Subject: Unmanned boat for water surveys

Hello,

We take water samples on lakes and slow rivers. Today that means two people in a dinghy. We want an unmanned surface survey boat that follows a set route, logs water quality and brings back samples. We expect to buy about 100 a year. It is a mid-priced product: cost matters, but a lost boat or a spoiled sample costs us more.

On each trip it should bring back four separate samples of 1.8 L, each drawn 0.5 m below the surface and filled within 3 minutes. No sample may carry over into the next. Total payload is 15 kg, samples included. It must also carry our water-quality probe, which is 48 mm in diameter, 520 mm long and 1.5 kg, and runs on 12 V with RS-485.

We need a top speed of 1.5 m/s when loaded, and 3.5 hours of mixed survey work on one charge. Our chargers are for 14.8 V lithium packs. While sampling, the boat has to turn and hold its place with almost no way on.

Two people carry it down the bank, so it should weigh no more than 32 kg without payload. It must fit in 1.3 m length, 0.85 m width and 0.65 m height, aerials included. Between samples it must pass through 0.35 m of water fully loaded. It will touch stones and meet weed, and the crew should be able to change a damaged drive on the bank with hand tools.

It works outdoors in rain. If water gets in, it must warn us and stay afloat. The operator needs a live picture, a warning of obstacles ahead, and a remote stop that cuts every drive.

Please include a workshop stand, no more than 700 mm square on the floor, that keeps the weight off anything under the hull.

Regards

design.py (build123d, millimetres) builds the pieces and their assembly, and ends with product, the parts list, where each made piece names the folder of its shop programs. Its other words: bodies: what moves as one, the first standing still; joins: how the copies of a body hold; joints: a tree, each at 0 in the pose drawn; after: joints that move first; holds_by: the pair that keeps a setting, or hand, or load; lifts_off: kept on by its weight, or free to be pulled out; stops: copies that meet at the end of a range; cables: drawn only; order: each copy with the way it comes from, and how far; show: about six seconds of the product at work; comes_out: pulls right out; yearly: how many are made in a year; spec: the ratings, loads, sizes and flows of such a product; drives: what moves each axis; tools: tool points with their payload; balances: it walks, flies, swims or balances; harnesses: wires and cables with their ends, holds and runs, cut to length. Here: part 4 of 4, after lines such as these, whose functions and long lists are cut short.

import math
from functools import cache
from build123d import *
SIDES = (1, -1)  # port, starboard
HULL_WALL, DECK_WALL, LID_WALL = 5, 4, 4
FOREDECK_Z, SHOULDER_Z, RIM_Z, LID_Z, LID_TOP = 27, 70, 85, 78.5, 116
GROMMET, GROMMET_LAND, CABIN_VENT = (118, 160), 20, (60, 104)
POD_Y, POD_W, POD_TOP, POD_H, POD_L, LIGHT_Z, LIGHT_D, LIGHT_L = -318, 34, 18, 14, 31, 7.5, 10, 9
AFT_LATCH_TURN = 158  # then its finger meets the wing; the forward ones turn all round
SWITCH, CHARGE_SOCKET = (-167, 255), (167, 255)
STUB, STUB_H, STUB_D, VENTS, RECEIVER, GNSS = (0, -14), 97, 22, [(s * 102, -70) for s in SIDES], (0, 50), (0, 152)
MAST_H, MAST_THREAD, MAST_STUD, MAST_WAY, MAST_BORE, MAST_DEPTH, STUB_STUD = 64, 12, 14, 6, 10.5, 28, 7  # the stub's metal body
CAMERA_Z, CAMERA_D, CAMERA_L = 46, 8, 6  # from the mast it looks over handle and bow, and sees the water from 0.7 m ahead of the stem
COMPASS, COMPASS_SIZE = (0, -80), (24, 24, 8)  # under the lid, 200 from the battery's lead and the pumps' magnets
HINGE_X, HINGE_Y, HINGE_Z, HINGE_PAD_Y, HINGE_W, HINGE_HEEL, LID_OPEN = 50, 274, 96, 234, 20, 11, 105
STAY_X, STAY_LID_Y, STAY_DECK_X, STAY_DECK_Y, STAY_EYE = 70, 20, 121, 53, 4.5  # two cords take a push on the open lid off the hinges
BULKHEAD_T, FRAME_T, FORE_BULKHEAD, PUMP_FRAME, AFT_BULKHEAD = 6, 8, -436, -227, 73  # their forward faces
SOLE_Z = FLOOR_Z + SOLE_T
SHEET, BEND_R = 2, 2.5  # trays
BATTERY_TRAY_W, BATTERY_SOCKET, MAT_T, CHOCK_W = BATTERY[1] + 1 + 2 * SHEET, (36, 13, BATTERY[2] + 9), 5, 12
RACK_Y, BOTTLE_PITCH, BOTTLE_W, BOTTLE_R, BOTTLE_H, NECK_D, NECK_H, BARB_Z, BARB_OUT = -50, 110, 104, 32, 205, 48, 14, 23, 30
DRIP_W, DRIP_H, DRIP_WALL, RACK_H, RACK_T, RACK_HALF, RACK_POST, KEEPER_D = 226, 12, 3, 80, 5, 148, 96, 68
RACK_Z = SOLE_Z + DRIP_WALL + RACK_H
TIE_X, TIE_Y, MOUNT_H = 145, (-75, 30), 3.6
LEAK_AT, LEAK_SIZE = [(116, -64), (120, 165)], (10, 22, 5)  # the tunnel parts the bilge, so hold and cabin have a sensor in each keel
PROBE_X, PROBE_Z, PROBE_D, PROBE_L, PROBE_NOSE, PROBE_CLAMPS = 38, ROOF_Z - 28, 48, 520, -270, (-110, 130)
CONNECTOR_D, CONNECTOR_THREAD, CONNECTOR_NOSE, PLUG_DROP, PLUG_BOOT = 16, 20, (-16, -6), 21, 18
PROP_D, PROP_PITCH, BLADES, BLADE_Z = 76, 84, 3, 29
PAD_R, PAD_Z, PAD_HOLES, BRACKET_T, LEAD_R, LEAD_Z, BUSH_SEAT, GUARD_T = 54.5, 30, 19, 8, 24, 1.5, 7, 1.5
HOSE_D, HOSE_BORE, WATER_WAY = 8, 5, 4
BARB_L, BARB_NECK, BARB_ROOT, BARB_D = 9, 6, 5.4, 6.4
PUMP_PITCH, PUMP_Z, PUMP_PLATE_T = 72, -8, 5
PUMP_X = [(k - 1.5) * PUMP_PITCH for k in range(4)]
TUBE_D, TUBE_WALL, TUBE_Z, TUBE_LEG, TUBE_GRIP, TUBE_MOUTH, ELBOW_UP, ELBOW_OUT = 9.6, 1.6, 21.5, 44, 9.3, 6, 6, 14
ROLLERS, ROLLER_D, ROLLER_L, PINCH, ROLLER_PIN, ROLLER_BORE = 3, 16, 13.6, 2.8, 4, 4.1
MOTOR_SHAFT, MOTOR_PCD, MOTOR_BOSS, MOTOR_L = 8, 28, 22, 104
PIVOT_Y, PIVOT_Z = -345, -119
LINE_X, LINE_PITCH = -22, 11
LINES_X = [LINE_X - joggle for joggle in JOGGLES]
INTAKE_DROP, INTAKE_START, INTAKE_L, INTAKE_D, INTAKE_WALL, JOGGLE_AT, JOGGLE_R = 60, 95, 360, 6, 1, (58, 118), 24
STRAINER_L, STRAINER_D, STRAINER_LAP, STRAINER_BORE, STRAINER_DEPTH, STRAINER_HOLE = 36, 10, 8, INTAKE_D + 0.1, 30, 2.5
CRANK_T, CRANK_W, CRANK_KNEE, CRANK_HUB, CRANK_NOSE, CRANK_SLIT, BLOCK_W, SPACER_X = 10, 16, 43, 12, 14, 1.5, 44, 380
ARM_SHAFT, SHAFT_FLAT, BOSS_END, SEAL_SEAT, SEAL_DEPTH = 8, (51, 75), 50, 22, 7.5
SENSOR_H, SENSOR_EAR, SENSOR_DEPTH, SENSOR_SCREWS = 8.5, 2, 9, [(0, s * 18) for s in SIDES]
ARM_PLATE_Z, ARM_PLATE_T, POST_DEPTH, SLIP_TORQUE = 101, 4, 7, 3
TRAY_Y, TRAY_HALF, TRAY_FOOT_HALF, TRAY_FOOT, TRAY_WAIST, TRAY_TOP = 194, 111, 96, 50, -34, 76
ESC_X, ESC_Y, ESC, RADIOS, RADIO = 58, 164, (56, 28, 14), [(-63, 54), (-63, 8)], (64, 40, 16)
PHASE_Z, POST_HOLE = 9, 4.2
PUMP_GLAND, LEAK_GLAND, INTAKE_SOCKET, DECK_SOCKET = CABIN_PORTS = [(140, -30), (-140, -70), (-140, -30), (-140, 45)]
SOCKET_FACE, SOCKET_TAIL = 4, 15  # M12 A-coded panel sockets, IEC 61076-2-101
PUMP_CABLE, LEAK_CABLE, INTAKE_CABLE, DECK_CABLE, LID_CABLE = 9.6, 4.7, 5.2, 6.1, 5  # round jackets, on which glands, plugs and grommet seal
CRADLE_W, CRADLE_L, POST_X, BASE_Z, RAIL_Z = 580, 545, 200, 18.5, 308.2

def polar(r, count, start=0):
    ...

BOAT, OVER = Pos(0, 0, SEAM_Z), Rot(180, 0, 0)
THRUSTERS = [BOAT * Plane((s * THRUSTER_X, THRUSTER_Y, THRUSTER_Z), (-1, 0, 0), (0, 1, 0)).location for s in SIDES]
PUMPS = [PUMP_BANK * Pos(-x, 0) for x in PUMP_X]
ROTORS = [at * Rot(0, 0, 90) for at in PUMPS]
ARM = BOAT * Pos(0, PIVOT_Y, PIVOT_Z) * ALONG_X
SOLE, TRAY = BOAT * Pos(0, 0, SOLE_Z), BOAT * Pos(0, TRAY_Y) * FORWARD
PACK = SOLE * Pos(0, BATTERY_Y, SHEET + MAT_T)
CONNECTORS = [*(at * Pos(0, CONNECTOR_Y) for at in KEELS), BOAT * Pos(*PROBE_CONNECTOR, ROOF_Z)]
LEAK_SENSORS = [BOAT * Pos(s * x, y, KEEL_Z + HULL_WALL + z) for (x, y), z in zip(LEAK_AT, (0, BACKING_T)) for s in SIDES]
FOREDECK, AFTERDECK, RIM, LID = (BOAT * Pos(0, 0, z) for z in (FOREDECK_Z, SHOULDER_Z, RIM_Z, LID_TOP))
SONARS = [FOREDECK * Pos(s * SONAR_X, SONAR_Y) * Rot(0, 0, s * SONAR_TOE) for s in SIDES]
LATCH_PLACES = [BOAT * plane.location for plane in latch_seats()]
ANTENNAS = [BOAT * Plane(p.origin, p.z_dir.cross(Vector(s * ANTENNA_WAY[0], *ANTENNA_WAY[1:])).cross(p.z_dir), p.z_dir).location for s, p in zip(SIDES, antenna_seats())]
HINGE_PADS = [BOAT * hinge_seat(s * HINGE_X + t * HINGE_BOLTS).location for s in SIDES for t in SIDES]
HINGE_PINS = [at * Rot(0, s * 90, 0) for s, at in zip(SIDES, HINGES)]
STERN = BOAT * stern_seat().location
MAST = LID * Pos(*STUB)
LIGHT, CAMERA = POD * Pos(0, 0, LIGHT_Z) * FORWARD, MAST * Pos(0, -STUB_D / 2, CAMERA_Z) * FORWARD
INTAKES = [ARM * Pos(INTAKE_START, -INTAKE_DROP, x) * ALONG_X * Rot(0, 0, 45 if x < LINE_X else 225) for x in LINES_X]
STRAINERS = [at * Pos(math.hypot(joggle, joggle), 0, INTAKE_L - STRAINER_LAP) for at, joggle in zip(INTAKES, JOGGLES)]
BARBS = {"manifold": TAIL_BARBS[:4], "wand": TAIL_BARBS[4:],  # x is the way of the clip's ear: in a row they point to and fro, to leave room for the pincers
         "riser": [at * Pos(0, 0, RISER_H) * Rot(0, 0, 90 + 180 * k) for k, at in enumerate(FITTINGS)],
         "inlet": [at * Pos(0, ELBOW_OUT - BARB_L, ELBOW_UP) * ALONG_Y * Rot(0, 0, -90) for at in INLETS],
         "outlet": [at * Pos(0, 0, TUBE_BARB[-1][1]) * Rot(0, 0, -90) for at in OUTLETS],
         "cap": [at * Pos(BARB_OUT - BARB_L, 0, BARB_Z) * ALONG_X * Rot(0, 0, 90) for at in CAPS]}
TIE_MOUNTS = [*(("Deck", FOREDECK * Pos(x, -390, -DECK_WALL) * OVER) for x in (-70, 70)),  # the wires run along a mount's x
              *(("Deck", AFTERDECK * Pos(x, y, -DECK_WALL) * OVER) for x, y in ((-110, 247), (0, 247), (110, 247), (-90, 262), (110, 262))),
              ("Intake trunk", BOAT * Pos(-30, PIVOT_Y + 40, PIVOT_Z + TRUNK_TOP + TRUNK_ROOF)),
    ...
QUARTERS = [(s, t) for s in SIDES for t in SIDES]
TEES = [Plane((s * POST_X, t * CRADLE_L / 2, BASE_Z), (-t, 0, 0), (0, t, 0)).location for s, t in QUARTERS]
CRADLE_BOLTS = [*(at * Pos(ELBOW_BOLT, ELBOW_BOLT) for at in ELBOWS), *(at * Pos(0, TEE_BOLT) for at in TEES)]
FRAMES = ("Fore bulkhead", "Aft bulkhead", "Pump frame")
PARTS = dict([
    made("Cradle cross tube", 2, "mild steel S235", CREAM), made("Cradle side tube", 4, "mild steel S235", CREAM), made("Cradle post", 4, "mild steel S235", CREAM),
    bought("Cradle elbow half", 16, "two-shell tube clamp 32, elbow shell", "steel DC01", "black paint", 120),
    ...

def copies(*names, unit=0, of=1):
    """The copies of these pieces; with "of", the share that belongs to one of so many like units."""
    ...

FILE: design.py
def joined(how, name, *others):
    """Joins each copy of a piece to its own copy of each other piece."""
    return [[copy, f"{other}-{k * PARTS[other][0] // PARTS[name][0] + 1}", how] for other in others for k, copy in enumerate(copies(name))]


def mounts_on(host):
    return [f"Cable tie mount-{k}" for k, (name, _) in enumerate(TIE_MOUNTS, 1) if name == host]


def on_barbs(row, *names):
    return copies(*names, unit=list(BARBS).index(row), of=len(BARBS))


def point(place, x=0, y=0, z=0):
    return [round(v, 3) for v in (place * Pos(x, y, z)).position]


def way(place, x=0, y=0, z=1):
    return [round(v, 6) for v in (place * Pos(x, y, z)).position - place.position]


def aboard(x, y, z):
    return point(BOAT, x, y, z)


UP, DOWN, AFT, AHEAD, PORT, STARBOARD = [0, 0, 1], [0, 0, -1], [0, 1, 0], [0, -1, 0], [1, 0, 0], [-1, 0, 0]
PROPELLERS, PUMP_AXES, LATCH_AXES = ["port propeller", "starboard propeller"], [f"pump {k + 1}" for k in range(4)], [f"latch {k + 1}" for k in range(4)]
INTAKE_TUBES = ["Outer intake tube-1", *copies("Inner intake tube"), "Outer intake tube-2"]
MANIFOLD_TAILS, WAND_TAILS = (copies("Hose tail", unit=k, of=2) for k in range(2))
BARBED = dict(zip(copies("Hose end"), copies("Hose tail", "Hull fitting", "Hose elbow", "Hose connector", "Cap coupling")))

MOVING = {
    **{name: [f"{name.capitalize()}-1", *copies("Thruster rotor", "Shaft collar", "Collar set screw", "Hub screw", unit=k, of=2)] for k, name in enumerate(PROPELLERS)},
    **{name: copies("Pump rotor", "Pump motor shaft", "Pump back bearing inner", "Pump front bearing inner", "Rotor set screw", "Pump roller", "Roller pin", unit=k, of=4)
       for k, name in enumerate(PUMP_AXES)},
    "intake arm": copies("Arm shaft", "Arm motor shaft", "Slip coupling", "Arm sensor rotor", "Arm set screw", "Arm crank", "Crank screw",
                         "Tube block", "Tube block washer", "Tube block screw", "Tube spacer", "Strainer") + INTAKE_TUBES + WAND_TAILS + on_barbs("wand", "Hose end", "Hose clip"),
    **{name: copies("Latch knob", "Latch wire", unit=k, of=4) for k, name in enumerate(LATCH_AXES)},
    "lid": copies("Lid", "Lid edging", "Hinge arm", "Hinge arm bolt", "Hinge arm nut", "Lid stiffener", "Stiffener bolt", "Stiffener nut",
                  "Positioning antenna", "Camera mast", "Camera", "Stub antenna", "Breather vent", "Lid nut", "Stay eye", "Handheld receiver", "Receiver bolt", "Compass") + mounts_on("Lid"),
}


def cradle_clamps():
    for k, (s, t) in enumerate(QUARTERS):
        cross, post = f"Cradle cross tube-{SIDES.index(t) + 1}", f"Cradle post-{k + 1}"
        side, rail = (f"Cradle side tube-{SIDES.index(s) + n}" for n in (1, 3))
        for halves, tubes in ((copies("Cradle elbow half", unit=k, of=8), (cross, side)), (copies("Cradle elbow half", unit=k + 4, of=8), (post, rail)),
                              (copies("Cradle tee half", unit=k, of=4), (cross, post))):
            yield from ([tube, half, "clamp"] for half in halves for tube in tubes)


JOINS = [
    *cradle_clamps(),
    *(join for name in ("Deck", "Rub strip", "Fore bulkhead", "Aft bulkhead", "Side foam", "Sole", "Thruster backing plate", "Probe backing plate", "Stern backing plate", "Probe clamp")
      for join in joined("glue", name, "Hull")),
    *(join for name in ("Fore bulkhead bead", "Aft bulkhead bead", "Handle backing plate", "Sensor pod", "Hatch gasket", "Latch nut") for join in joined("glue", name, "Deck")),
    *(join for frame in FRAMES for join in joined("glue", f"{frame} bead", frame, "Hull")),
    *joined("glue", "Pump frame", "Sole"), *joined("glue", "Battery guide", "Aft bulkhead"), *joined("press", "Seam dowel", "Hull"),
    *([sensor, host, "glue"] for sensor, host in zip(copies("Leak sensor"), copies("Hull", "Hull", "Thruster backing plate"))),
    *joined("glue", "Bow foam A", "Fore bulkhead", "Bow foam B"), *joined("glue", "Bow foam C", "Bow foam B", "Bow foam D"),
    *joined("press", "Thruster insert", "Thruster backing plate"), *joined("press", "Pump frame insert", "Pump frame"), *joined("press", "Unit clinch nut", "Equipment tray"),
    *joined("press", "Sole insert", "Sole"), *joined("press", "Handle nut", "Handle backing plate"), *joined("press", "Strap clinch nut", "Battery tray"),
    *joined("press", "Pad insert", "Duct"), *joined("press", "Thruster bush", "Stator base"), *joined("glue", "Thruster stator", "Stator base"),
    *joined("press", "Pump back bearing outer", "Pump housing"), *joined("glue", "Pump front bearing outer", "Pump cover"), *joined("press", "Pump dowel", "Pump housing"),
    *joined("press", "Roller pin", "Pump rotor"),
    *joined("press", "Hose elbow", "Pump tube"), *joined("press", "Hose connector", "Pump tube"),  # a barb in a stretched hose
    *([fitting, hose, "press"] for hose, fitting in BARBED.items()), *joined("crimp", "Hose clip", "Hose end"), *joined("crimp", "Pump tube clip", "Pump tube"),
    *joined("glue", "Hull fitting", "Intake trunk"), *joined("press", "Arm bush", "Intake trunk"), *joined("press", "Arm lip seal", "Intake trunk"),
    *joined("press", "Trunk insert", "Intake trunk"), *joined("press", "Trunk flange insert", "Intake trunk"), *joined("press", "Manifold insert", "Intake trunk"),
    *([tube, other, "glue"] for tube, *own in zip(INTAKE_TUBES, WAND_TAILS, copies("Strainer")) for other in ("Tube block-1", "Tube spacer-1", *own)),
    *([tail, "Hose manifold-1", "glue"] for tail in MANIFOLD_TAILS),
    *joined("clamp", "Arm crank", "Arm shaft"), *joined("clamp", "Probe clamp", "Water quality probe"),
    *([f"Cable tie mount-{k}", f"{host}-1", "glue"] for k, (host, _) in enumerate(TIE_MOUNTS, 1)),
    *joined("press", "Board standoff", "Equipment tray"), *joined("press", "Cover insert", "Deck"),
    *joined("glue", "Navigation light", "Sensor pod"), *joined("glue", "Camera", "Camera mast"), *joined("glue", "Latch wire", "Latch knob"), *joined("glue", "Lid edging", "Lid"),
    *joined("glue", "Stay eye", "Lid"), *joined("glue", "Compass", "Lid"), *joined("glue", "Battery mat", "Battery tray"), *joined("glue", "Battery chock", "Battery tray"),
]


# ---- Order of assembly ----

def put(what, source=None, travel=40, **more):
    """A step: all copies of a piece, a group, or a list of copies."""
    what = what if isinstance(what, list) else copies(what) if what in PARTS else [what]
    return {"put": what, **({"from": source, "travel": travel} if source else {}), **more}


def group(name, *steps):
    return {"group": name, "steps": list(steps)}


def against(direction):
    return [-v for v in direction]


def clipped(row):
    """Pushes the hoses onto a row of barbs, and crimps their clips."""
    return [put(copy, way(at), 12) for name in ("Hose end", "Hose clip") for copy, at in zip(on_barbs(row, name), BARBS[row])]


def cradle_steps():
    elbows, tees, tubes = copies("Cradle elbow half"), copies("Cradle tee half"), copies("Cradle side tube")
    yield from (put(elbows[1:8:2]), put("Cradle cross tube", UP), put(tubes[:2], UP), put(elbows[0:8:2], UP))
    for k, at in enumerate(TEES):
        yield from (put(tees[2 * k + 1], against(way(at))), put(f"Cradle post-{k + 1}", way(at)), put(tees[2 * k], way(at)))
    for k, outward in enumerate((PORT, STARBOARD)):
        halves = elbows[8 + 4 * k:12 + 4 * k]
        yield from (put(halves[1::2], against(outward)), put(tubes[2 + k], outward), put(halves[0::2], outward))
    for k, at in enumerate(CRADLE_BOLTS, 1):
        yield from (put(f"Cradle nut-{k}", against(way(at)), 12), put(f"Cradle bolt-{k}", way(at)))


def thruster_group(k):
    def own(*names):
        return copies(*names, unit=k, of=2)

    at = THRUSTERS[k]
    return group(f"thruster {k + 1}", put(own("Stator base")), put(own("Thruster bush")[0], AHEAD), put(own("Thruster bush")[1], AFT),
                 put(own("Thruster stator", "Thruster rotor"), AFT, 50), put(own("Shaft collar"), AHEAD), put(own("Collar set screw"), way(at, 1, 0, 0)),
                 put(MOVING[PROPELLERS[k]][0], AFT), put(own("Hub screw"), AFT), put(own("Nose cone"), AHEAD), put(own("Nose screw"), AHEAD),
                 put(own("Duct"), AFT, 60), *(put(screw, way(at, x, y, 0)) for screw, (x, y) in zip(own("Duct screw"), polar(1, 4, 45))), put(own("Pad insert"), UP),
                 put(own("Weed guard"), AHEAD, 50), put(own("Guard screw"), AHEAD), put(own("Thruster bracket"), UP), put(own("Pad screw"), UP))


def pump_group(k):
    def own(*names):
        return copies(*names, unit=k, of=4)

    rollers = (put(roller, way(ROTORS[k], x, y, 0)) for roller, (x, y) in zip(own("Pump roller"), polar(1, ROLLERS, 60)))
    return group(f"pump unit {k + 1}", put(own("Pump housing")), put(own("Pump back bearing outer", "Pump back bearing inner"), AFT), put(own("Pump dowel"), AFT),
                 put(own("Pump gear motor", "Pump motor shaft"), AHEAD), put(own("Pump motor screw"), AFT, 50),
                 group(f"roller rotor {k + 1}", put(own("Pump rotor")), *rollers, put(own("Roller pin"), AFT)), put(f"@roller rotor {k + 1}", AFT),
                 put(own("Rotor set screw"), UP), put(own("Pump tube"), in_place="threaded"), put(own("Pump tube clip"), UP), put(own("Hose elbow", "Hose connector"), UP),
                 put(own("Pump cover"), AFT), put(own("Pump front bearing outer", "Pump front bearing inner"), AFT))


def bolted(bolts, nuts, places, room=20):
    for bolt, nut, at in zip(copies(bolts), copies(nuts), places):
        yield from (put(bolt, way(at), 45), put(nut, against(way(at)), room))


def backing_steps():
    for k in range(2):
        yield group(f"backing {k + 1}", put(f"Thruster backing plate-{k + 1}"), put(copies("Thruster insert", unit=k, of=2), DOWN))
        yield put(f"@backing {k + 1}", UP, 210)


def latch_steps():
    for k, at in enumerate(LATCH_PLACES, 1):
        yield group(f"turn latch {k}", put(f"Latch knob-{k}"), put(f"Latch wire-{k}", way(at, 1, 0, 0)))
        yield from (put(f"{name}{k}", way(at)) for name in ("Latch friction washer-", "@turn latch ", "Latch bolt-"))


# Seal, coupling, motor and risers are serviced on the bench. Crank, manifold and trunk screws are undone under the boat; with the rack, its standoffs, the pumps and their plate out
# and one plug drawn, the unit slides aft through the pump frame and lifts out of the hatch with its cable and suction hoses
INTAKE_UNIT = group(
    "intake unit", put("Intake trunk"), put(mounts_on("Intake trunk"), UP), put("Trunk insert", PORT), put("Trunk flange insert", DOWN), put("Manifold insert", DOWN, 100),
    put("Hull fitting", UP), *clipped("riser"),
    put("Arm bush-1", path=[[-10, 0, 0], [0, 0, -50]]), put("Arm bush-2", PORT), put("Arm shaft", PORT, 60), put("Arm lip seal", PORT),
    put(copies("Arm angle sensor", "Arm sensor rotor"), PORT), put("Arm sensor screw", PORT), put("Slip coupling", PORT), put("Arm motor standoff", PORT, 80),
    group("arm drive", put("Arm motor plate"), put(copies("Arm worm gear motor", "Arm motor shaft"), PORT), put("Arm motor screw", STARBOARD)),
    put("@arm drive", PORT), put("Arm plate screw", PORT), put("Arm set screw", DOWN))

MANIFOLD_UNIT = group("manifold", put("Hose manifold"), put(MANIFOLD_TAILS, DOWN), *clipped("manifold"), put("Manifold gasket", UP))

WAND_UNIT = group(
    "intake wand", put("Tube block"), put(INTAKE_TUBES, AFT, 60), put("Tube spacer", AFT, 90), put("Strainer", AFT), put(WAND_TAILS, AHEAD),
    put("Arm crank", PORT), put("Tube block washer", STARBOARD), put("Tube block screw", STARBOARD, 60))

BATTERY_BED = group(
    "battery bed", put("Battery tray"), put("Strap clinch nut", UP), put("Battery mat", UP), put("Battery chock", UP),
    put("Battery strap", in_place="wound"), put("Strap washer", DOWN), put("Strap screw", DOWN))

EQUIPMENT = group(
    "equipment", put("Equipment tray"), put(copies("Unit clinch nut", of=2), DOWN), put(copies("Board standoff") + copies("Unit clinch nut", unit=1, of=2), AFT),
    put("Speed controller", UP), put(copies("Unit screw", of=2), UP), put(copies("Data radio", "Video transmitter"), AHEAD), put(copies("Unit screw", unit=1, of=2), AHEAD),
    put(copies("Control board", "Power board"), AHEAD), put("Board screw", AHEAD))

BULKHEAD_UNIT = group(
    "bulkhead unit", put("Aft bulkhead"), put(copies("Pump cable gland", "Leak cable gland", "Intake socket", "Foredeck socket") + mounts_on("Aft bulkhead"), AHEAD),
    put("Cabin gland nut", AFT), put("Battery guide", AFT))

PUMP_UNIT = group(
    "pump bank", put("Pump plate"), put("Pump screw", AHEAD, 60), put(mounts_on("Pump plate"), AHEAD),
    *(step for k in range(4) for step in (pump_group(k), put(f"@pump unit {k + 1}", AFT, 160))), put("Pump thumb nut", AFT))

PROBE_UNIT = group(  # the probe keeps its clamps in line while they are bonded
    "probe unit", put("Water quality probe"), put("Probe clamp-1", AHEAD, 200), put("Probe clamp-2", AFT, 200), put("Probe clamp screw", PORT), put("Probe clamp nut", STARBOARD))

DECK_UNIT = group(
    "deck unit", put("Deck"), put(mounts_on("Deck"), DOWN), put("Cover insert", UP), put("Lid cable grommet", UP), put("Hatch gasket", UP),
    group("nut plate", put("Handle backing plate"), put("Handle nut", DOWN)), put("@nut plate", DOWN),
    put("Bow handle", UP), put("Handle sleeve", UP), put("Handle washer", UP), put("Handle bolt", UP),
    *(put(copies("Ultrasonic sensor", "Ultrasonic head", unit=k, of=2), UP) for k in range(2)), put("Ultrasonic sensor nut", DOWN),
    put("Sensor pod", UP), put("Navigation light", AHEAD),
    *(put(seal, way(at, z=s)) for k, at in enumerate(ANTENNAS) for seal, s in zip(copies("Antenna seal", unit=k, of=2), SIDES)), *bolted("Stern antenna", "Antenna nut", ANTENNAS),
    put(copies("Main switch", "Charge socket"), UP), put("Afterdeck nut", DOWN),
    put("Latch nut", DOWN), put("Hinge foot", UP), put("Hinge foot bolt", UP), put("Hinge foot nut", DOWN))

LID_UNIT = group(
    "lid unit", put("Lid"), put(mounts_on("Lid") + copies("Stay eye", "Compass"), DOWN), put("Lid edging", in_place="wound"), put("Hinge arm", AFT), *bolted("Hinge arm bolt", "Hinge arm nut", HINGE_PADS),
    put("Lid stiffener", DOWN), put("Stiffener bolt", UP), put("Stiffener nut", DOWN),
    group("mast", put("Camera mast"), put("Stub antenna", UP), put("Camera", AHEAD)), put("@mast", UP),
    put(copies("Positioning antenna", "Breather vent"), UP), put("Lid nut", DOWN), put("Handheld receiver", DOWN), put("Receiver bolt", UP))

BOAT_UNIT = group(
    "boat", put("Hull"), put("Seam dowel", UP),
    put("Stern backing plate", UP, 70), put("Stern handle", way(STERN)), put("Stern handle bolt", way(STERN, z=-1)), *backing_steps(), put(copies("Probe backing plate", "Leak sensor"), UP, 210),
    put("Drain plug seal", DOWN), put("Drain plug", DOWN), put(copies("Thruster connector", "Probe connector"), DOWN, 70),
    group("sole", put("Sole"), put("Sole insert", UP)), put("@sole", UP, 210), BULKHEAD_UNIT, put("@bulkhead unit", UP, 220),
    group("frame", put("Pump frame"), put("Pump frame insert", AFT)), put("@frame", UP, 210), put("Pump frame bead", in_place="poured"),
    put(copies("Port skeg", "Starboard skeg"), DOWN), put("Skeg screw", DOWN),
    *(step for k in range(2) for step in (thruster_group(k), put(f"@thruster {k + 1}", path=[[0, 0, -10], [0, 60, 0], [0, 0, -120]]))), put("Thruster bolt", DOWN), put("Thruster plug", DOWN),
    put("Trunk gasket", UP, 160), INTAKE_UNIT, put("@intake unit", UP, 160), put("Trunk washer", DOWN), put("Trunk screw", DOWN),
    MANIFOLD_UNIT, put("@manifold", path=[[0, 0, -10], [-3, 0, 0], [0, 0, -140]]), put("Manifold washer", DOWN, 140), put("Manifold screw", DOWN, 140),
    WAND_UNIT, put("@intake wand", path=[[-12, 0, 0], [0, 0, -100]]), put("Crank screw", DOWN, 100), *clipped("wand"),
    PROBE_UNIT, put("@probe unit", DOWN, 70), put("Probe plug", DOWN, 70),
    PUMP_UNIT, put("@pump bank", UP, 100), put("Pump plate bolt", AFT), *clipped("inlet"), *clipped("outlet"),
    *(put(name, UP, 210) for name in ("Fore bulkhead", "Bow foam A", "Bow foam B", "Bow foam C", "Bow foam D", *copies("Side foam"))),
    BATTERY_BED, put("@battery bed", path=[[0, 0, 60], [0, 130, 0], [0, 0, 170]]),
    put("Battery tray screw", UP, 150), put("Drip tray", UP, 150), put("Rack standoff", UP, 150),
    group("rack", put("Bottle rack"), put("Keeper standoff", UP), put("Keeper nut", DOWN)), put("@rack", UP, 140), put("Rack screw", UP, 50),
    DECK_UNIT, put("@deck unit", UP, 100), put(copies("Fore bulkhead bead", "Aft bulkhead bead"), in_place="poured"), put("Rub strip", in_place="wound"),
    # What follows goes in through the hatch, and comes out the same way
    EQUIPMENT, put("@equipment", UP, 230), put("Tray screw", UP, 230), put("Battery", UP, 220),  # between the open straps, which are then buckled
    put("Sample bottle", UP, 225), *(put(copies("Bottle cap", "Cap coupling", unit=k, of=4), UP) for k in range(4)), *clipped("cap"), put("Bottle keeper", UP), put("Keeper thumb screw", UP),
    put("Cabin gasket", UP), group("cover", put("Cabin cover"), put("Cabin vent", UP), put("Cabin vent nut", DOWN)), put("@cover", UP), put("Cabin cover screw", UP),
    LID_UNIT, put("@lid unit", UP), *bolted("Hinge pin", "Hinge pin nut", HINGE_PINS, 10), *latch_steps())


# ---- Wiring and hoses ----
# Rails
#   VBAT    battery, 14.8 V 40 Ah, with its 60 A fuse in the pack, ahead of the AWG8 lead and its XT90 plugs: 32.3 A with all at work, 35.3 A at the bridges' limits.
#           The branch fuses add up to 43 A, so they open first; the charge socket joins through 10 A
#   VDRIVE  behind a 30 A relay: the thrusters, 24 A, and 30 A at their fuses
#   VM      behind a 16 A relay and a 10 A fuse: pumps and arm, 6.8 A, 9.8 A at the limits
#           Both relays drop when the main switch, the remote stop or the watchdog lets go: this cuts every drive
#   VSW     from VBAT through its own 3 A fuse and the main switch, 1.5 A; the only feed of 12 V, 5 V and 3.3 V (autopilot, encoders)
#           Resettable fuses on 12 V: probe 0.2 A, light 0.2, data radio 0.5, video transmitter 0.75; on 5 V: foredeck 0.2, lid 0.5
# Loads
#   thrusters, 12 A each    speed controllers on 15 A fuses, which pass the 21 A peak for seconds only; AWG14 supply and phases, through a connector in each keel
#   pumps, 1.4 A each       DRV8871 bridges, pulsed down to 12 V and limited to 2.1 A; six cores each in the pump cable, with the Hall encoder
#   intake arm, 1.2 A       DRV8871 bridge, limited to 1.4 A; with its angle sensor in the intake cable, which plugs into the aft bulkhead
#   light and ultrasonic sensors: foredeck cable, which plugs into the aft bulkhead.  Camera, positioning and handheld receivers, compass (I2C): lid cable.
#   Probe (RS-485) and leak sensors: their own leads.  Water at any leak sensor stops the pumps and calls the boat home

def socket(board, ref, **more):
    return {"board": f"{board} board-1", "ref": ref, **more}


def end(on, by, at, out, row=None, **more):
    return {"on": on, "by": by, "at": at, "out": out, **({"row": row} if row else {}), **more}


def held(by, at, along=AFT):
    return {"by": by, "at": at, "along": along}


def tied(k, d):
    """A bundle of diameter d on the k-th tie mount."""
    at = TIE_MOUNTS[k - 1][1]
    return {"tie": f"Cable tie mount-{k}", "at": point(at, z=MOUNT_H + d / 2), "along": way(at, 1, 0, 0)}


def rack_ties(side, d):
    return {name: {"tie": "Bottle rack-1", "at": aboard(side * TIE_X, RACK_Y + y, RACK_Z + RACK_T + d / 2), "along": AFT, "after": HOLD} for name, y in zip(("fore tie", "aft tie"), TIE_Y)}


def wires(start, first_pin, finish, size, amps, **colours):
    """One wire for each net, from consecutive pins of start to pins 1, 2, ... of finish."""
    nets = [{"V3": "+3V3", "SCREEN": "GND"}.get(net, net).replace("V12", "+12V").replace("V5", "+5V") for net in colours]
    return [[net, f"{start}.{first_pin + k}", f"{finish}.{k + 1}", f"{size} {colour}", amps] for k, (net, colour) in enumerate(zip(nets, colours.values()))]


def harness(name, after, a, b, *via, **more):
    """A harness with two ends and one run."""
    return {"name": name, "after": after, "ends": {"a": a, "b": b}, "runs": [["a", *via, "b"]], **more}


def cable(kind, d, *cores):
    return [{"kind": kind, "d": d, "from": "a", "to": "b", **({"cores": [[net, str(k), str(k), *rest] for k, (net, *rest) in enumerate(cores, 1)]} if cores else {})}]


def strip(at, along, body="boat"):
    return {"by": "strip", "at": at, "along": along, "body": body}


def jacketed(kind, d, through):
    """These wires as the cores of one cable, whose jacket runs from the end "near", which may be its plug, to the end "far"."""
    cores = list(enumerate(through, 1))
    return {"wires": [[net, *ends, size, amps] for k, (net, start, finish, size, amps) in cores for ends in ((start, f"near.{k}"), (f"far.{k}", finish)) if ends[0] != ends[1]],
            "cables": [{"kind": kind, "d": d, "from": "near", "to": "far", "cores": [[net, str(k), str(k), size.split()[-1], amps] for k, (net, _, _, size, amps) in cores]}]}


BENCH, HOLD, LOOSE_DECK, CABIN = "Board screw-1", "Rack screw-1", "Afterdeck nut-1", "Tray screw-1"  # the steps after which harnesses are laid
THREADED = {"fitted_in_place": True, "after": CABIN}
UNIT_Z = SOLE_Z + SHEET + PHASE_Z
ALONG_RACK = ["aft tie", TIE_Y[1] - TIE_Y[0] + 1, "fore tie"]
HOSE, COAX = cable("silicone hose 8x5", HOSE_D), cable("coax RG316", 2.6)


def wet_ends(name, k, at, by, **more):
    """The plug outside the hull, and the connector's leads inside."""
    return (end(f"{name} connector-{k}", by, point(at, 0, PLUG_BOOT, -PLUG_DROP), AFT, drawn=f"{name} plug-{k}", **more),
            end(f"{name} connector-{k}", "lead", point(at, z=CONNECTOR_THREAD), UP, PORT, pitch=3.8))


def thruster_harnesses():
    for k, (s, side, rail, signal) in enumerate(((1, "Port", "VPORT", "ESC_PORT"), (-1, "Starboard", "VSTBD", "ESC_STBD")), 1):
        controller, inboard = f"Speed controller-{k}", s * (ESC_X - ESC[0] / 2)
        phases = {f"{side} {phase}": colour for phase, colour in zip("UVW", ("green", "white", "blue"))}
        outside, inside = wet_ends("Thruster", k, CONNECTORS[k - 1], "M12 power", after="Thruster plug-1")
        yield harness(f"{side} thruster", f"Thruster stator-{k}", end(f"Thruster stator-{k}", "lead", point(THRUSTERS[k - 1], 0, LEAD_R, LEAD_Z), [0, -0.6, 0.8]), outside, 53,
                      cables=cable("3x1.5 flex cable", 6.5, *((net, colour, 10) for net, colour in phases.items())))
        yield harness(f"{side} phases", CABIN, inside, end(controller, "MR60", aboard(s * (ESC_X + ESC[0] / 2), ESC_Y, UNIT_Z), [s, 0, 0], AFT, fitted_in_place=True),
                      120, aboard(s * 138, 146, -136), wires=wires("a", 1, "b", "AWG14 silicone", 10, **phases))
        yield harness(f"{side} controller supply", BENCH, end(controller, "lead", aboard(inboard, ESC_Y - 3, UNIT_Z), [-s, 0, 0], AFT, pitch=4), socket("Power", f"J{k + 1}", keyed="label"),
                      155, aboard(s * 14, 160, -95), aboard(10 + s * 10, 153, -30), wires=wires("a", 1, "b", "AWG14 silicone", 12, **{"GND": "black", rail: "red"}))
        yield harness(f"{side} controller signal", BENCH, end(controller, "lead", aboard(inboard, ESC_Y + 7, UNIT_Z), [-s, 0, 0], AFT, pitch=2), socket("Control", f"J{k + 7}"),
                      135, aboard(s * 16, 170, -105), aboard(s * 50, 166, -62), wires=wires("a", 1, "b", "AWG26", 0.01, **{signal: "white", "GND": "black"}))


def probe_harnesses():
    outside, inside = wet_ends("Probe", 1, CONNECTORS[2], "M12 4")
    cores = wires("a", 1, "b", "AWG24", 0.1, V12_PROBE="red", GND="black", RS485_A="white", RS485_B="green")
    yield harness("Probe", "Probe plug-1", end("Water quality probe-1", "lead", aboard(PROBE_X, PROBE_NOSE + PROBE_L, PROBE_Z), AFT), outside, 110,
                  cables=cable("4x0.14 twisted pair cable", 4.5, *((net, size.split()[-1], amps) for net, _, _, size, amps in cores)))
    yield harness("Probe leads", CABIN, inside, socket("Control", "J7", keyed="label"), 165, aboard(-80, 215, -85), aboard(-106, 185, -70), wires=cores)


def hose(name, k, rows, *via):
    """The k-th line's hose between two rows of barbs."""
    a, b = (end(BARBED[tip], "fitting", point(BARBS[row][k], z=BARB_L), way(BARBS[row][k]), drawn=tip, after=on_barbs(row, "Hose clip")[k])
            for row in rows for tip in [on_barbs(row, "Hose end")[k]])
    return harness(f"{name} hose {k + 1}", a.pop("after"), a, b, *via, cables=HOSE)


def water_lines():
    for k, (x, line_x, suction) in enumerate(zip(PUMP_X, LINES_X, (200, 180, 196, 228))):
        yield hose("Intake", k, ("manifold", "wand"), 143)
        yield hose("Suction", k, ("riser", "inlet"), suction, aboard(line_x + (x - line_x) / 4, -322, 20))
        yield hose("Delivery", k, ("outlet", "cap"), *([93] if abs(x) > PUMP_PITCH else [205, aboard(math.copysign(16, x), -120, 96)]))


def radio_harnesses():
    (video, video_sma), (data, data_sma) = ((end(name, "JST PH 4", point(TRAY, x + 22, z, SHEET + RADIO[2]), AHEAD, UP, keyed="label"),
                                             end(name, "SMA", point(TRAY, x - RADIO[0] / 2 - 8, z, SHEET + RADIO[2] / 2), STARBOARD, after=CABIN))
                                            for name, (x, z) in zip(("Video transmitter-1", "Data radio-1"), RADIOS))
    aerials = [end(f"Stern antenna-{k}", "lead", point(at, z=-16), way(at, z=-1)) for k, at in enumerate(ANTENNAS, 1)]
    yield harness("Data radio", BENCH, socket("Control", "J10", keyed="label"), data, 100, aboard(-78, 160, -15),
                  wires=wires("a", 1, "b", "AWG26", 0.25, V12_RADIO="red", GND="black", RADIO_TX="yellow", RADIO_RX="green"))
    yield harness("Video transmitter", BENCH, socket("Control", "J11", keyed="label"), video, 180, aboard(-88, 155, -55), aboard(-80, 166, 20),
                  wires=wires("a", 1, "b", "AWG26", 0.35, V12_VIDEO="red", GND="black", VIDEO="yellow", SCREEN="brown"))
    yield harness("Data aerial", LOOSE_DECK, data_sma, aerials[1], 130, cables=COAX)
    yield harness("Video aerial", LOOSE_DECK, video_sma, aerials[0], 125, aboard(-142, 215, 54), "starboard", 101, "middle", 101, "port", 140, aboard(170, 280, 10),
                  holds={"starboard": tied(6, 2.6), "middle": tied(12, 2.6), "port": tied(7, 2.6)}, cables=COAX)
    yield harness("Handheld aerial", "Receiver bolt-1", end("Stub antenna-1", "lead", point(MAST, 0, 1.5, MAST_H - STUB_STUD), DOWN),
                  end("Handheld receiver-1", "solder", point(LID, RECEIVER[0], RECEIVER[1] - 22, -LID_WALL - 9), AHEAD),
                  124, point(MAST, 0, 1.5, -MAST_STUD), cables=cable("coax 1.13", 1.13))


def pump_wires(k):
    six = wires(f"socket {k}", 1, f"motor {k}", "AWG24", 0.02, **{f"PUMP{k}_A": "red", f"PUMP{k}_B": "white", "V3": "blue", "GND": "black", f"PUMP{k}_HA": "yellow", f"PUMP{k}_HB": "green"})
    return [[*wire[:4], 2.1] for wire in six[:2]] + six[2:]


def behind(port, y):
    """The point at y in line with one of the aft bulkhead's glands and sockets."""
    return aboard(port[0], y, port[1])


PUMP_HARNESS = {  # tied to the plate, each lead follows its motor aft through the plate's hole, and is unplugged there
    "name": "Pumps", "after": HOLD,
    "ends": {**{f"socket {k}": socket("Control", f"J{k + 2}", keyed="label", **THREADED) for k in range(1, 5)},
             **{f"motor {k}": end(f"Pump gear motor-{k}", "JST XH 6", point(at, 0, 4, -MOTOR_L - 5), AHEAD, PORT, keyed="label") for k, at in enumerate(PUMPS, 1)},
             "near": strip(behind(PUMP_GLAND, 115), AFT), "far": strip(aboard(122, -222, -51), AHEAD)},
    "holds": {"fork": {"at": aboard(95, 158, -22), "along": STARBOARD}, "gland": held("Pump cable gland-1", behind(PUMP_GLAND, AFT_BULKHEAD - 5)), **rack_ties(1, PUMP_CABLE),
              "tie 2": tied(15, 6), "tie 3": tied(16, 7.2)},
    "runs": [*([f"socket {k}", length, "fork"] for k, length in enumerate((180, 138, 75, 50), 1)), ["fork", 70, "near"], ["near", 47, "gland", 93, *ALONG_RACK, 102, "far"],
             ["far", 165, aboard(138, -315, -18), "motor 4"], ["far", 110, "tie 3", 74, "tie 2", 175, aboard(-80, -300, -22), "motor 1"],
             ["tie 3", 165, aboard(8, -300, -22), "motor 3"], ["tie 2", 165, aboard(-64, -300, -20), "motor 2"]],
    **jacketed("24x0.22 flex cable", PUMP_CABLE, [wire for k in range(1, 5) for wire in pump_wires(k)]),
}

INTAKE_WIRES = [*wires("near", 1, "motor", "AWG24", 1.4, ARM_A="red", ARM_B="white"), *wires("near", 3, "angle", "AWG24", 0.02, V3="blue", GND="black", ARM_ANGLE="grey")]
DECK_WIRES = [*wires("near", 1, "port", "AWG24", 0.05, V5_DECK="red", GND="black", SONAR_PORT="green"),
              *wires("near", 4, "starboard", "AWG24", 0.05, V5_DECK="red", GND="black", SONAR_STBD="brown"), *wires("near", 7, "light", "AWG24", 0.05, V12_LIGHT="orange", LIGHTS="blue")]

INTAKE_HARNESS = {  # soldered to the intake unit on the bench
    "name": "Intake arm", "after": "Arm set screw-1",
    "ends": {"near": end("Intake socket-1", "M12 5", behind(INTAKE_SOCKET, AFT_BULKHEAD - SOCKET_FACE), AHEAD, after=HOLD),
             "far": strip(point(TIE_MOUNTS[7][1], 20, 0, MOUNT_H + INTAKE_CABLE / 2), PORT),
             "motor": end("Arm worm gear motor-1", "solder", point(ARM, 0, 96, ARM_PLATE_Z + ARM_PLATE_T + 15.1), STARBOARD, AFT, pitch=20),
             "angle": end("Arm angle sensor-1", "lead", point(ARM, 14, 0, BOSS_END + SENSOR_H / 2), AFT, UP, pitch=1.5)},
    "holds": {**rack_ties(-1, INTAKE_CABLE), "trunk": tied(8, INTAKE_CABLE)},
    "runs": [["near", 54, *ALONG_RACK, 250, aboard(-128, -215, -54), aboard(-100, -285, -50), "trunk", 20, "far"], ["far", 150, "motor"], ["far", 130, aboard(52, -305, -90), "angle"]],
    **jacketed("5x0.22 flex cable", INTAKE_CABLE, INTAKE_WIRES),
}

DECK_HARNESS = {  # laid in the upturned deck
    "name": "Foredeck", "after": "Sensor pod-1",
    "ends": {"near": end("Foredeck socket-1", "M12 8", behind(DECK_SOCKET, AFT_BULKHEAD - SOCKET_FACE), AHEAD, after=CABIN),
             "far": strip(aboard(-132, -310, 24), [0.6, -0.8, 0]),
             "light": end("Navigation light-1", "JST PH 2", point(LIGHT, z=-LIGHT_L), AFT, PORT),
             **{side: end(f"Ultrasonic sensor-{k}", "M8 3", point(SONARS[k - 1], z=-12), DOWN, keyed="label") for k, side in ((1, "port"), (2, "starboard"))}},
    "holds": {"shoulder": tied(17, DECK_CABLE), "flank": tied(18, DECK_CABLE), "cheek": tied(19, DECK_CABLE), "foredeck": tied(1, 3.8), "port tie": tied(2, 3)},
    "runs": [["near", 80, "shoulder", 125, aboard(-158, -100, 42), "flank", 137, "cheek", 27, "far"], ["far", 175, aboard(-140, -385, -40), "starboard"],
             ["far", 112, "foredeck", 142, "port tie", 130, aboard(135, -410, -35), "port"], ["foredeck", 195, aboard(-5, -388, -5), aboard(8, -345, 24), aboard(0, -312, 36), "light"]],
    **jacketed("8x0.22 flex cable", DECK_CABLE, DECK_WIRES),
}

SOCKET_HARNESS = {  # the leads of the bulkhead's two sockets
    "name": "Bulkhead sockets", "after": "Cabin gland nut-1",
    "ends": {"intake board": socket("Control", "J12", **THREADED), "foredeck board": socket("Control", "J13", **THREADED),
             **{name: end(f"{name.capitalize()} socket-1", "lead", behind(port, AFT_BULKHEAD + SOCKET_TAIL), AFT, PORT, pitch=1.5)
                for name, port in (("intake", INTAKE_SOCKET), ("foredeck", DECK_SOCKET))}},
    "holds": {"fork": {"at": aboard(-138, 125, -50), "along": DOWN}, "split": {"at": aboard(-90, 152, -98), "along": PORT}},
    "runs": [["intake", 50, "fork"], ["foredeck", 120, aboard(-144, 118, 20), "fork"], {"via": ["fork", 88, "split"], "cover": "braid"},
             ["split", 80, "intake board"], ["split", 55, "foredeck board"]],
    "wires": [[net, f"{name} board.{k}", f"{name}.{k}", size, amps] for name, through in (("intake", INTAKE_WIRES), ("foredeck", DECK_WIRES))
              for k, (net, _, _, size, amps) in enumerate(through, 1)],
}

LEAK_HARNESS = {
    "name": "Hold leak sensors", "after": "Battery tray screw-1",
    "ends": {"board": socket("Control", "J18", keyed="label", **THREADED), "near": strip(behind(LEAK_GLAND, 100), AFT), "far": strip(behind(LEAK_GLAND, 40), AHEAD),
             **{side: end(f"Leak sensor-{k}", "lead", point(LEAK_SENSORS[k - 1], z=LEAK_SIZE[2]), UP, PORT, pitch=2) for k, side in ((1, "port"), (2, "starboard"))}},
    "holds": {"gland": held("Leak cable gland-1", behind(LEAK_GLAND, AFT_BULKHEAD - 5)), "starboard tie": tied(13, 2.8), "port tie": tied(14, 2.8)},
    "runs": [["board", 185, aboard(-45, 150, -114), aboard(-118, 148, -110), "near"], ["near", 32, "gland", 28, "far"], ["far", 185, aboard(-132, -10, -140), "starboard"],
             ["far", 120, aboard(-128, 30, -98), aboard(-110, 62, -110), "starboard tie", 152, "port tie", 215, aboard(126, 50, -150), aboard(122, -20, -172), "port"]],
    **jacketed("4x0.22 flex cable", LEAK_CABLE, [wire for pin, side in ((1, "port"), (3, "starboard")) for wire in wires("board", pin, side, "AWG24", 0.01, LEAK_HOLD="violet", GND="black")]),
}

CAMERA_PLUG = {"by": "PicoBlade 3", "at": point(MAST, -16, -24, -12), "row": AFT, "body": "lid"}  # it passes the mast's bore

LID_HARNESS = {
    "name": "Lid", "after": CABIN,
    "ends": {"board": socket("Control", "J14", fitted_in_place=True), "near": strip(aboard(110, 170, -55), DOWN), "far": strip(point(LID, -68, 202, -LID_WALL - MOUNT_H - LID_CABLE / 2), STARBOARD, "lid"),
             "gnss": end("Positioning antenna-1", "lead", point(LID, GNSS[0] - 6, GNSS[1], -17), STARBOARD, AFT, pitch=1.2),
             "receiver": end("Handheld receiver-1", "lead", point(LID, RECEIVER[0], RECEIVER[1] + 22, -LID_WALL - 5), AFT, PORT, pitch=1.5),
             "compass": end("Compass-1", "lead", point(LID, COMPASS[0] - COMPASS_SIZE[0] / 2, COMPASS[1], -LID_WALL - 4), STARBOARD, AFT, pitch=1.5),
             "camera": {**CAMERA_PLUG, "out": STARBOARD, "mates": "Camera.b"}},
    "holds": {"grommet": held("Lid cable grommet-1", point(RIM, *GROMMET, -2), UP), "lid": tied(9, LID_CABLE), "middle": tied(10, 3.7), "fore": tied(11, 3.1),
              "fork": {"at": point(LID, -80, 178, -14), "along": AHEAD}},
    "runs": [["board", 65, "near"], ["near", 145, aboard(112, 164, 24), "grommet", 272, aboard(80, 208, 102), aboard(20, 178, 102), "lid", 18, "far"], ["far", 31, "fork"],
             ["fork", 85, "gnss"], ["fork", 65, "middle", 124, "fore", 95, "compass"], ["middle", 90, "receiver"], ["fore", 45, "camera"]],
    **jacketed("14x0.08 flex cable", LID_CABLE, [
        *wires("board", 1, "gnss", "AWG28", 0.1, V5_LID="red", GND="black", GNSS_TX="yellow", GNSS_RX="green"),
        *wires("board", 5, "receiver", "AWG28", 0.05, V5_LID="red", GND="black", HANDHELD="white"),
        *wires("board", 8, "compass", "AWG28", 0.01, V5_LID="red", SDA="blue", GND="black", SCL="grey"),
        *wires("board", 12, "camera", "AWG28", 0.1, V5_LID="red", GND="black", VIDEO="violet")]),
}

HARNESSES = [
    harness("Battery", "Battery-1", end("Battery-1", "XT90", point(PACK, *BATTERY_SOCKET), PORT, AFT), socket("Power", "J1", out=PORT),
            180, aboard(125, 124, 62), aboard(160, 150, 50), wires=wires("a", 1, "b", "AWG8 silicone", 35.3, GND="black", VBAT="red")),
    # Switch and charge socket are soldered and tied in the upturned deck; their plugs pass the M16 holes, so each is renewed with its lead
    harness("Main switch", LOOSE_DECK, socket("Power", "J5", after=CABIN), end("Main switch-1", "solder", point(AFTERDECK, *SWITCH, -28), DOWN, AFT, pitch=6),
            110, aboard(36, TRAY_Y - 2, TRAY_TOP + 3), "middle", 112, "deck", 115, aboard(-150, 250, 20), holds={"middle": tied(4, 3.1), "deck": tied(3, 3.1)},
            wires=wires("a", 1, "b", "AWG22", 1.5, VFUSED="red", VSW="orange")),
    harness("Charge socket", LOOSE_DECK, socket("Power", "J7", keyed="label", after=CABIN), end("Charge socket-1", "solder", point(AFTERDECK, *CHARGE_SOCKET, -18), DOWN, PORT, pitch=6),
            runs=[{"via": ["a", 180, aboard(TRAY_HALF + 13, TRAY_Y + 4, 6), aboard(85, 230, 40), "deck"], "cover": "braid"},  # always live, so sleeved and led wide of the tray's edge
                  ["deck", 105, aboard(150, 250, 28), "b"]], holds={"deck": tied(5, 4.6)},
            wires=wires("a", 1, "b", "AWG16", 8, VCHARGE="red", GND="black")),
    harness("Logic supply", BENCH, socket("Power", "J6"), socket("Control", "J1", keyed="label"), 185, aboard(30, 158, 25), aboard(50, 150, -40),
            wires=wires("a", 1, "b", "AWG22", 1.5, VSW="orange", VSENSE="white", COIL_LOW="blue", GND="black")),
    harness("Motor supply", BENCH, socket("Power", "J4"), socket("Control", "J2", keyed="label"), 62,
            wires=[[net, f"a.{k}", f"b.{k}", f"AWG16 {colour}", 4.9] for k, (net, colour) in enumerate([("VM", "red")] * 2 + [("GND", "black")] * 2, 1)]),
    *(harness(f"{side} cabin leak sensor", CABIN, end(f"Leak sensor-{k}", "lead", point(LEAK_SENSORS[k - 1], z=LEAK_SIZE[2]), UP, PORT, pitch=2), socket("Control", ref, keyed="label"),
              length, aboard(s * 112, 178, -115), wires=wires("a", 1, "b", "AWG26", 0.01, LEAK_CABIN="violet", GND="black"))
      for s, side, k, ref, length in ((1, "Port", 3, "J17", 170), (-1, "Starboard", 4, "J16", 125))),
    harness("Camera", "Camera-1", end("Camera-1", "lead", point(CAMERA, z=-CAMERA_L), AFT, PORT, pitch=1.2), {**CAMERA_PLUG, "out": PORT, "mates": "Lid.camera", "after": "Receiver bolt-1"},
            118, point(MAST, 0, -1, 30), point(MAST, 0, -1, -MAST_STUD), point(MAST, 2, -12, -22), wires=wires("a", 1, "b", "AWG28", 0.1, V5_LID="red", GND="black", VIDEO="violet")),
    *thruster_harnesses(), *probe_harnesses(), *water_lines(), *radio_harnesses(), PUMP_HARNESS, INTAKE_HARNESS, DECK_HARNESS, SOCKET_HARNESS, LEAK_HARNESS, LID_HARNESS,
]

product = {
    "name": "Unmanned water-sampling survey boat",
    "yearly": 100,
    "pieces": {name: entry for name, (_, entry) in PARTS.items()},
    "bodies": {"cradle": copies(*(name for name in PARTS if name.startswith("Cradle"))),
               "boat": [copy for copy in copies(*PARTS) if not copy.startswith("Cradle") and not any(copy in body for body in MOVING.values())], **MOVING},
    "joins": JOINS,

    "joints": [
        # The boat only rests on the cradle's rails and is lifted off by hand, with no guide
        {"name": "launch", "type": "slide", "on": "cradle", "moves": "boat", "at": [0, 0, RAIL_Z], "axis": UP, "range": [0, 250], "lifts_off": True, "comes_out": True, "holds_by": "hand"},
        *({"name": name, "type": "hinge", "on": "boat", "moves": name, "at": point(at, z=BLADE_Z), "axis": AFT} for name, at in zip(PROPELLERS, THRUSTERS)),
        # Each roller also spins on its pin, and flattens the tube, which is drawn round
        *({"name": name, "type": "hinge", "on": "boat", "moves": name, "at": point(at, z=TUBE_Z), "axis": AHEAD} for name, at in zip(PUMP_AXES, PUMPS)),
        {"name": "intake arm", "type": "hinge", "on": "boat", "moves": "intake arm", "at": point(ARM), "axis": STARBOARD, "range": [0, 90], "after": {"launch": 250}},
        *({"name": name, "type": "hinge", "on": "boat", "moves": name, "at": point(at), "axis": way(at), "holds_by": [f"Latch friction washer-{k}", f"Latch knob-{k}"],
           **({"range": [-AFT_LATCH_TURN, AFT_LATCH_TURN]} if at.position.Y > 0 else {})}
          for k, (name, at) in enumerate(zip(LATCH_AXES, LATCH_PLACES), 1)),
        {"name": "lid", "type": "hinge", "on": "boat", "moves": "lid", "at": aboard(0, HINGE_Y, HINGE_Z), "axis": STARBOARD, "range": [0, LID_OPEN], "after": dict.fromkeys(LATCH_AXES, 90)},
    ],
    "stops": [{"joint": "lid", "at": LID_OPEN, "between": ["Hinge arm-1", "Hinge foot-1"]}, {"joint": "intake arm", "at": 0, "between": ["Tube spacer-1", "Hull-1"]}],
    "drives": [
        *({"joint": name, "by": [f"Thruster stator-{k}", f"Thruster rotor-{k}"], "rated": 0.35, "peak": 0.6, "speed": 3000 * 6} for k, name in enumerate(PROPELLERS, 1)),
        *({"joint": name, "by": [f"Pump gear motor-{k}", f"Pump motor shaft-{k}"], "rated": 0.5, "peak": 0.6, "speed": 200 * 6} for k, name in enumerate(PUMP_AXES, 1)),
        # The slip coupling sets the torque, under the gearbox's 3.5 N m and over the 2.6 that drag and weight ask at top speed.
        # A knock of 6 N at the strainers folds the arm, and the angle sensor beyond the coupling tells where it stands.
        # There is no brake: the worm locks itself
        {"joint": "intake arm", "by": ["Arm worm gear motor-1", "Arm motor shaft-1"], "rated": SLIP_TORQUE, "peak": SLIP_TORQUE, "speed": 20, "brake": True},
    ],
    "tools": [{"on": "Drip tray-1", "at": aboard(0, RACK_Y, SOLE_Z + DRIP_WALL), "payload_kg": 15}],
    "balances": True,  # it swims
    "harnesses": HARNESSES,
    # Lid stays: braided cords, knotted under the deck and tied off to be taut just before the hinges' stop, about 385 long. Their slack under the shut lid is left out
    "cables": [{"d": 3, "finish": "black plastic", "through": [["boat", aboard(s * STAY_DECK_X, STAY_DECK_Y, RIM_Z - DECK_WALL), UP], ["boat", aboard(s * STAY_DECK_X, STAY_DECK_Y, RIM_Z + 1), UP],
                                                               ["lid", point(LID, s * STAY_X, STAY_LID_Y + 6.5, -LID_WALL - STAY_EYE), AHEAD]]} for s in SIDES],
    "order": [*cradle_steps(), BOAT_UNIT, put("@boat", UP, 250)],
    "show": [
        {"move": {"launch": 250}, "seconds": 0.8},
        {"move": dict(zip(PROPELLERS, (1440, -1440))), "seconds": 1.4, "steady": True},
        {"move": {"intake arm": 90, **dict.fromkeys(LATCH_AXES, 90)}, "seconds": 1.2},
        {"move": {"lid": LID_OPEN}, "seconds": 0.8},
        {"move": dict(zip(PUMP_AXES, (720, 720, -720, -720))), "seconds": 1.6, "steady": True},
        {"move": {"intake arm": 0, "lid": 0}, "seconds": 1.2},
        {"move": {"launch": 0, **dict.fromkeys(LATCH_AXES, 0)}, "seconds": 0.8},
    ],
    # Each water path goes on from its intake tube through hoses, hull fitting and pump to its bottle; only the rigid start is listed
    "spec": {"grams": 31000, "volts": 14.8, "watts": 130, "run_hours": 3.5, "use": "outdoor, wet",
             "flows": [{"of": "water", "bar": 0.5, "in": point(mouth, z=STRAINER_L / 2), "out": point(at, z=2), "bore": WATER_WAY} for mouth, at in zip(STRAINERS, INTAKES)],
             "loads": [{"on": "Tube spacer-1", "newtons": 34, "way": STARBOARD, "at": aboard(LINE_X, PIVOT_Y + SPACER_X, PIVOT_Z - INTAKE_DROP)}]},
}
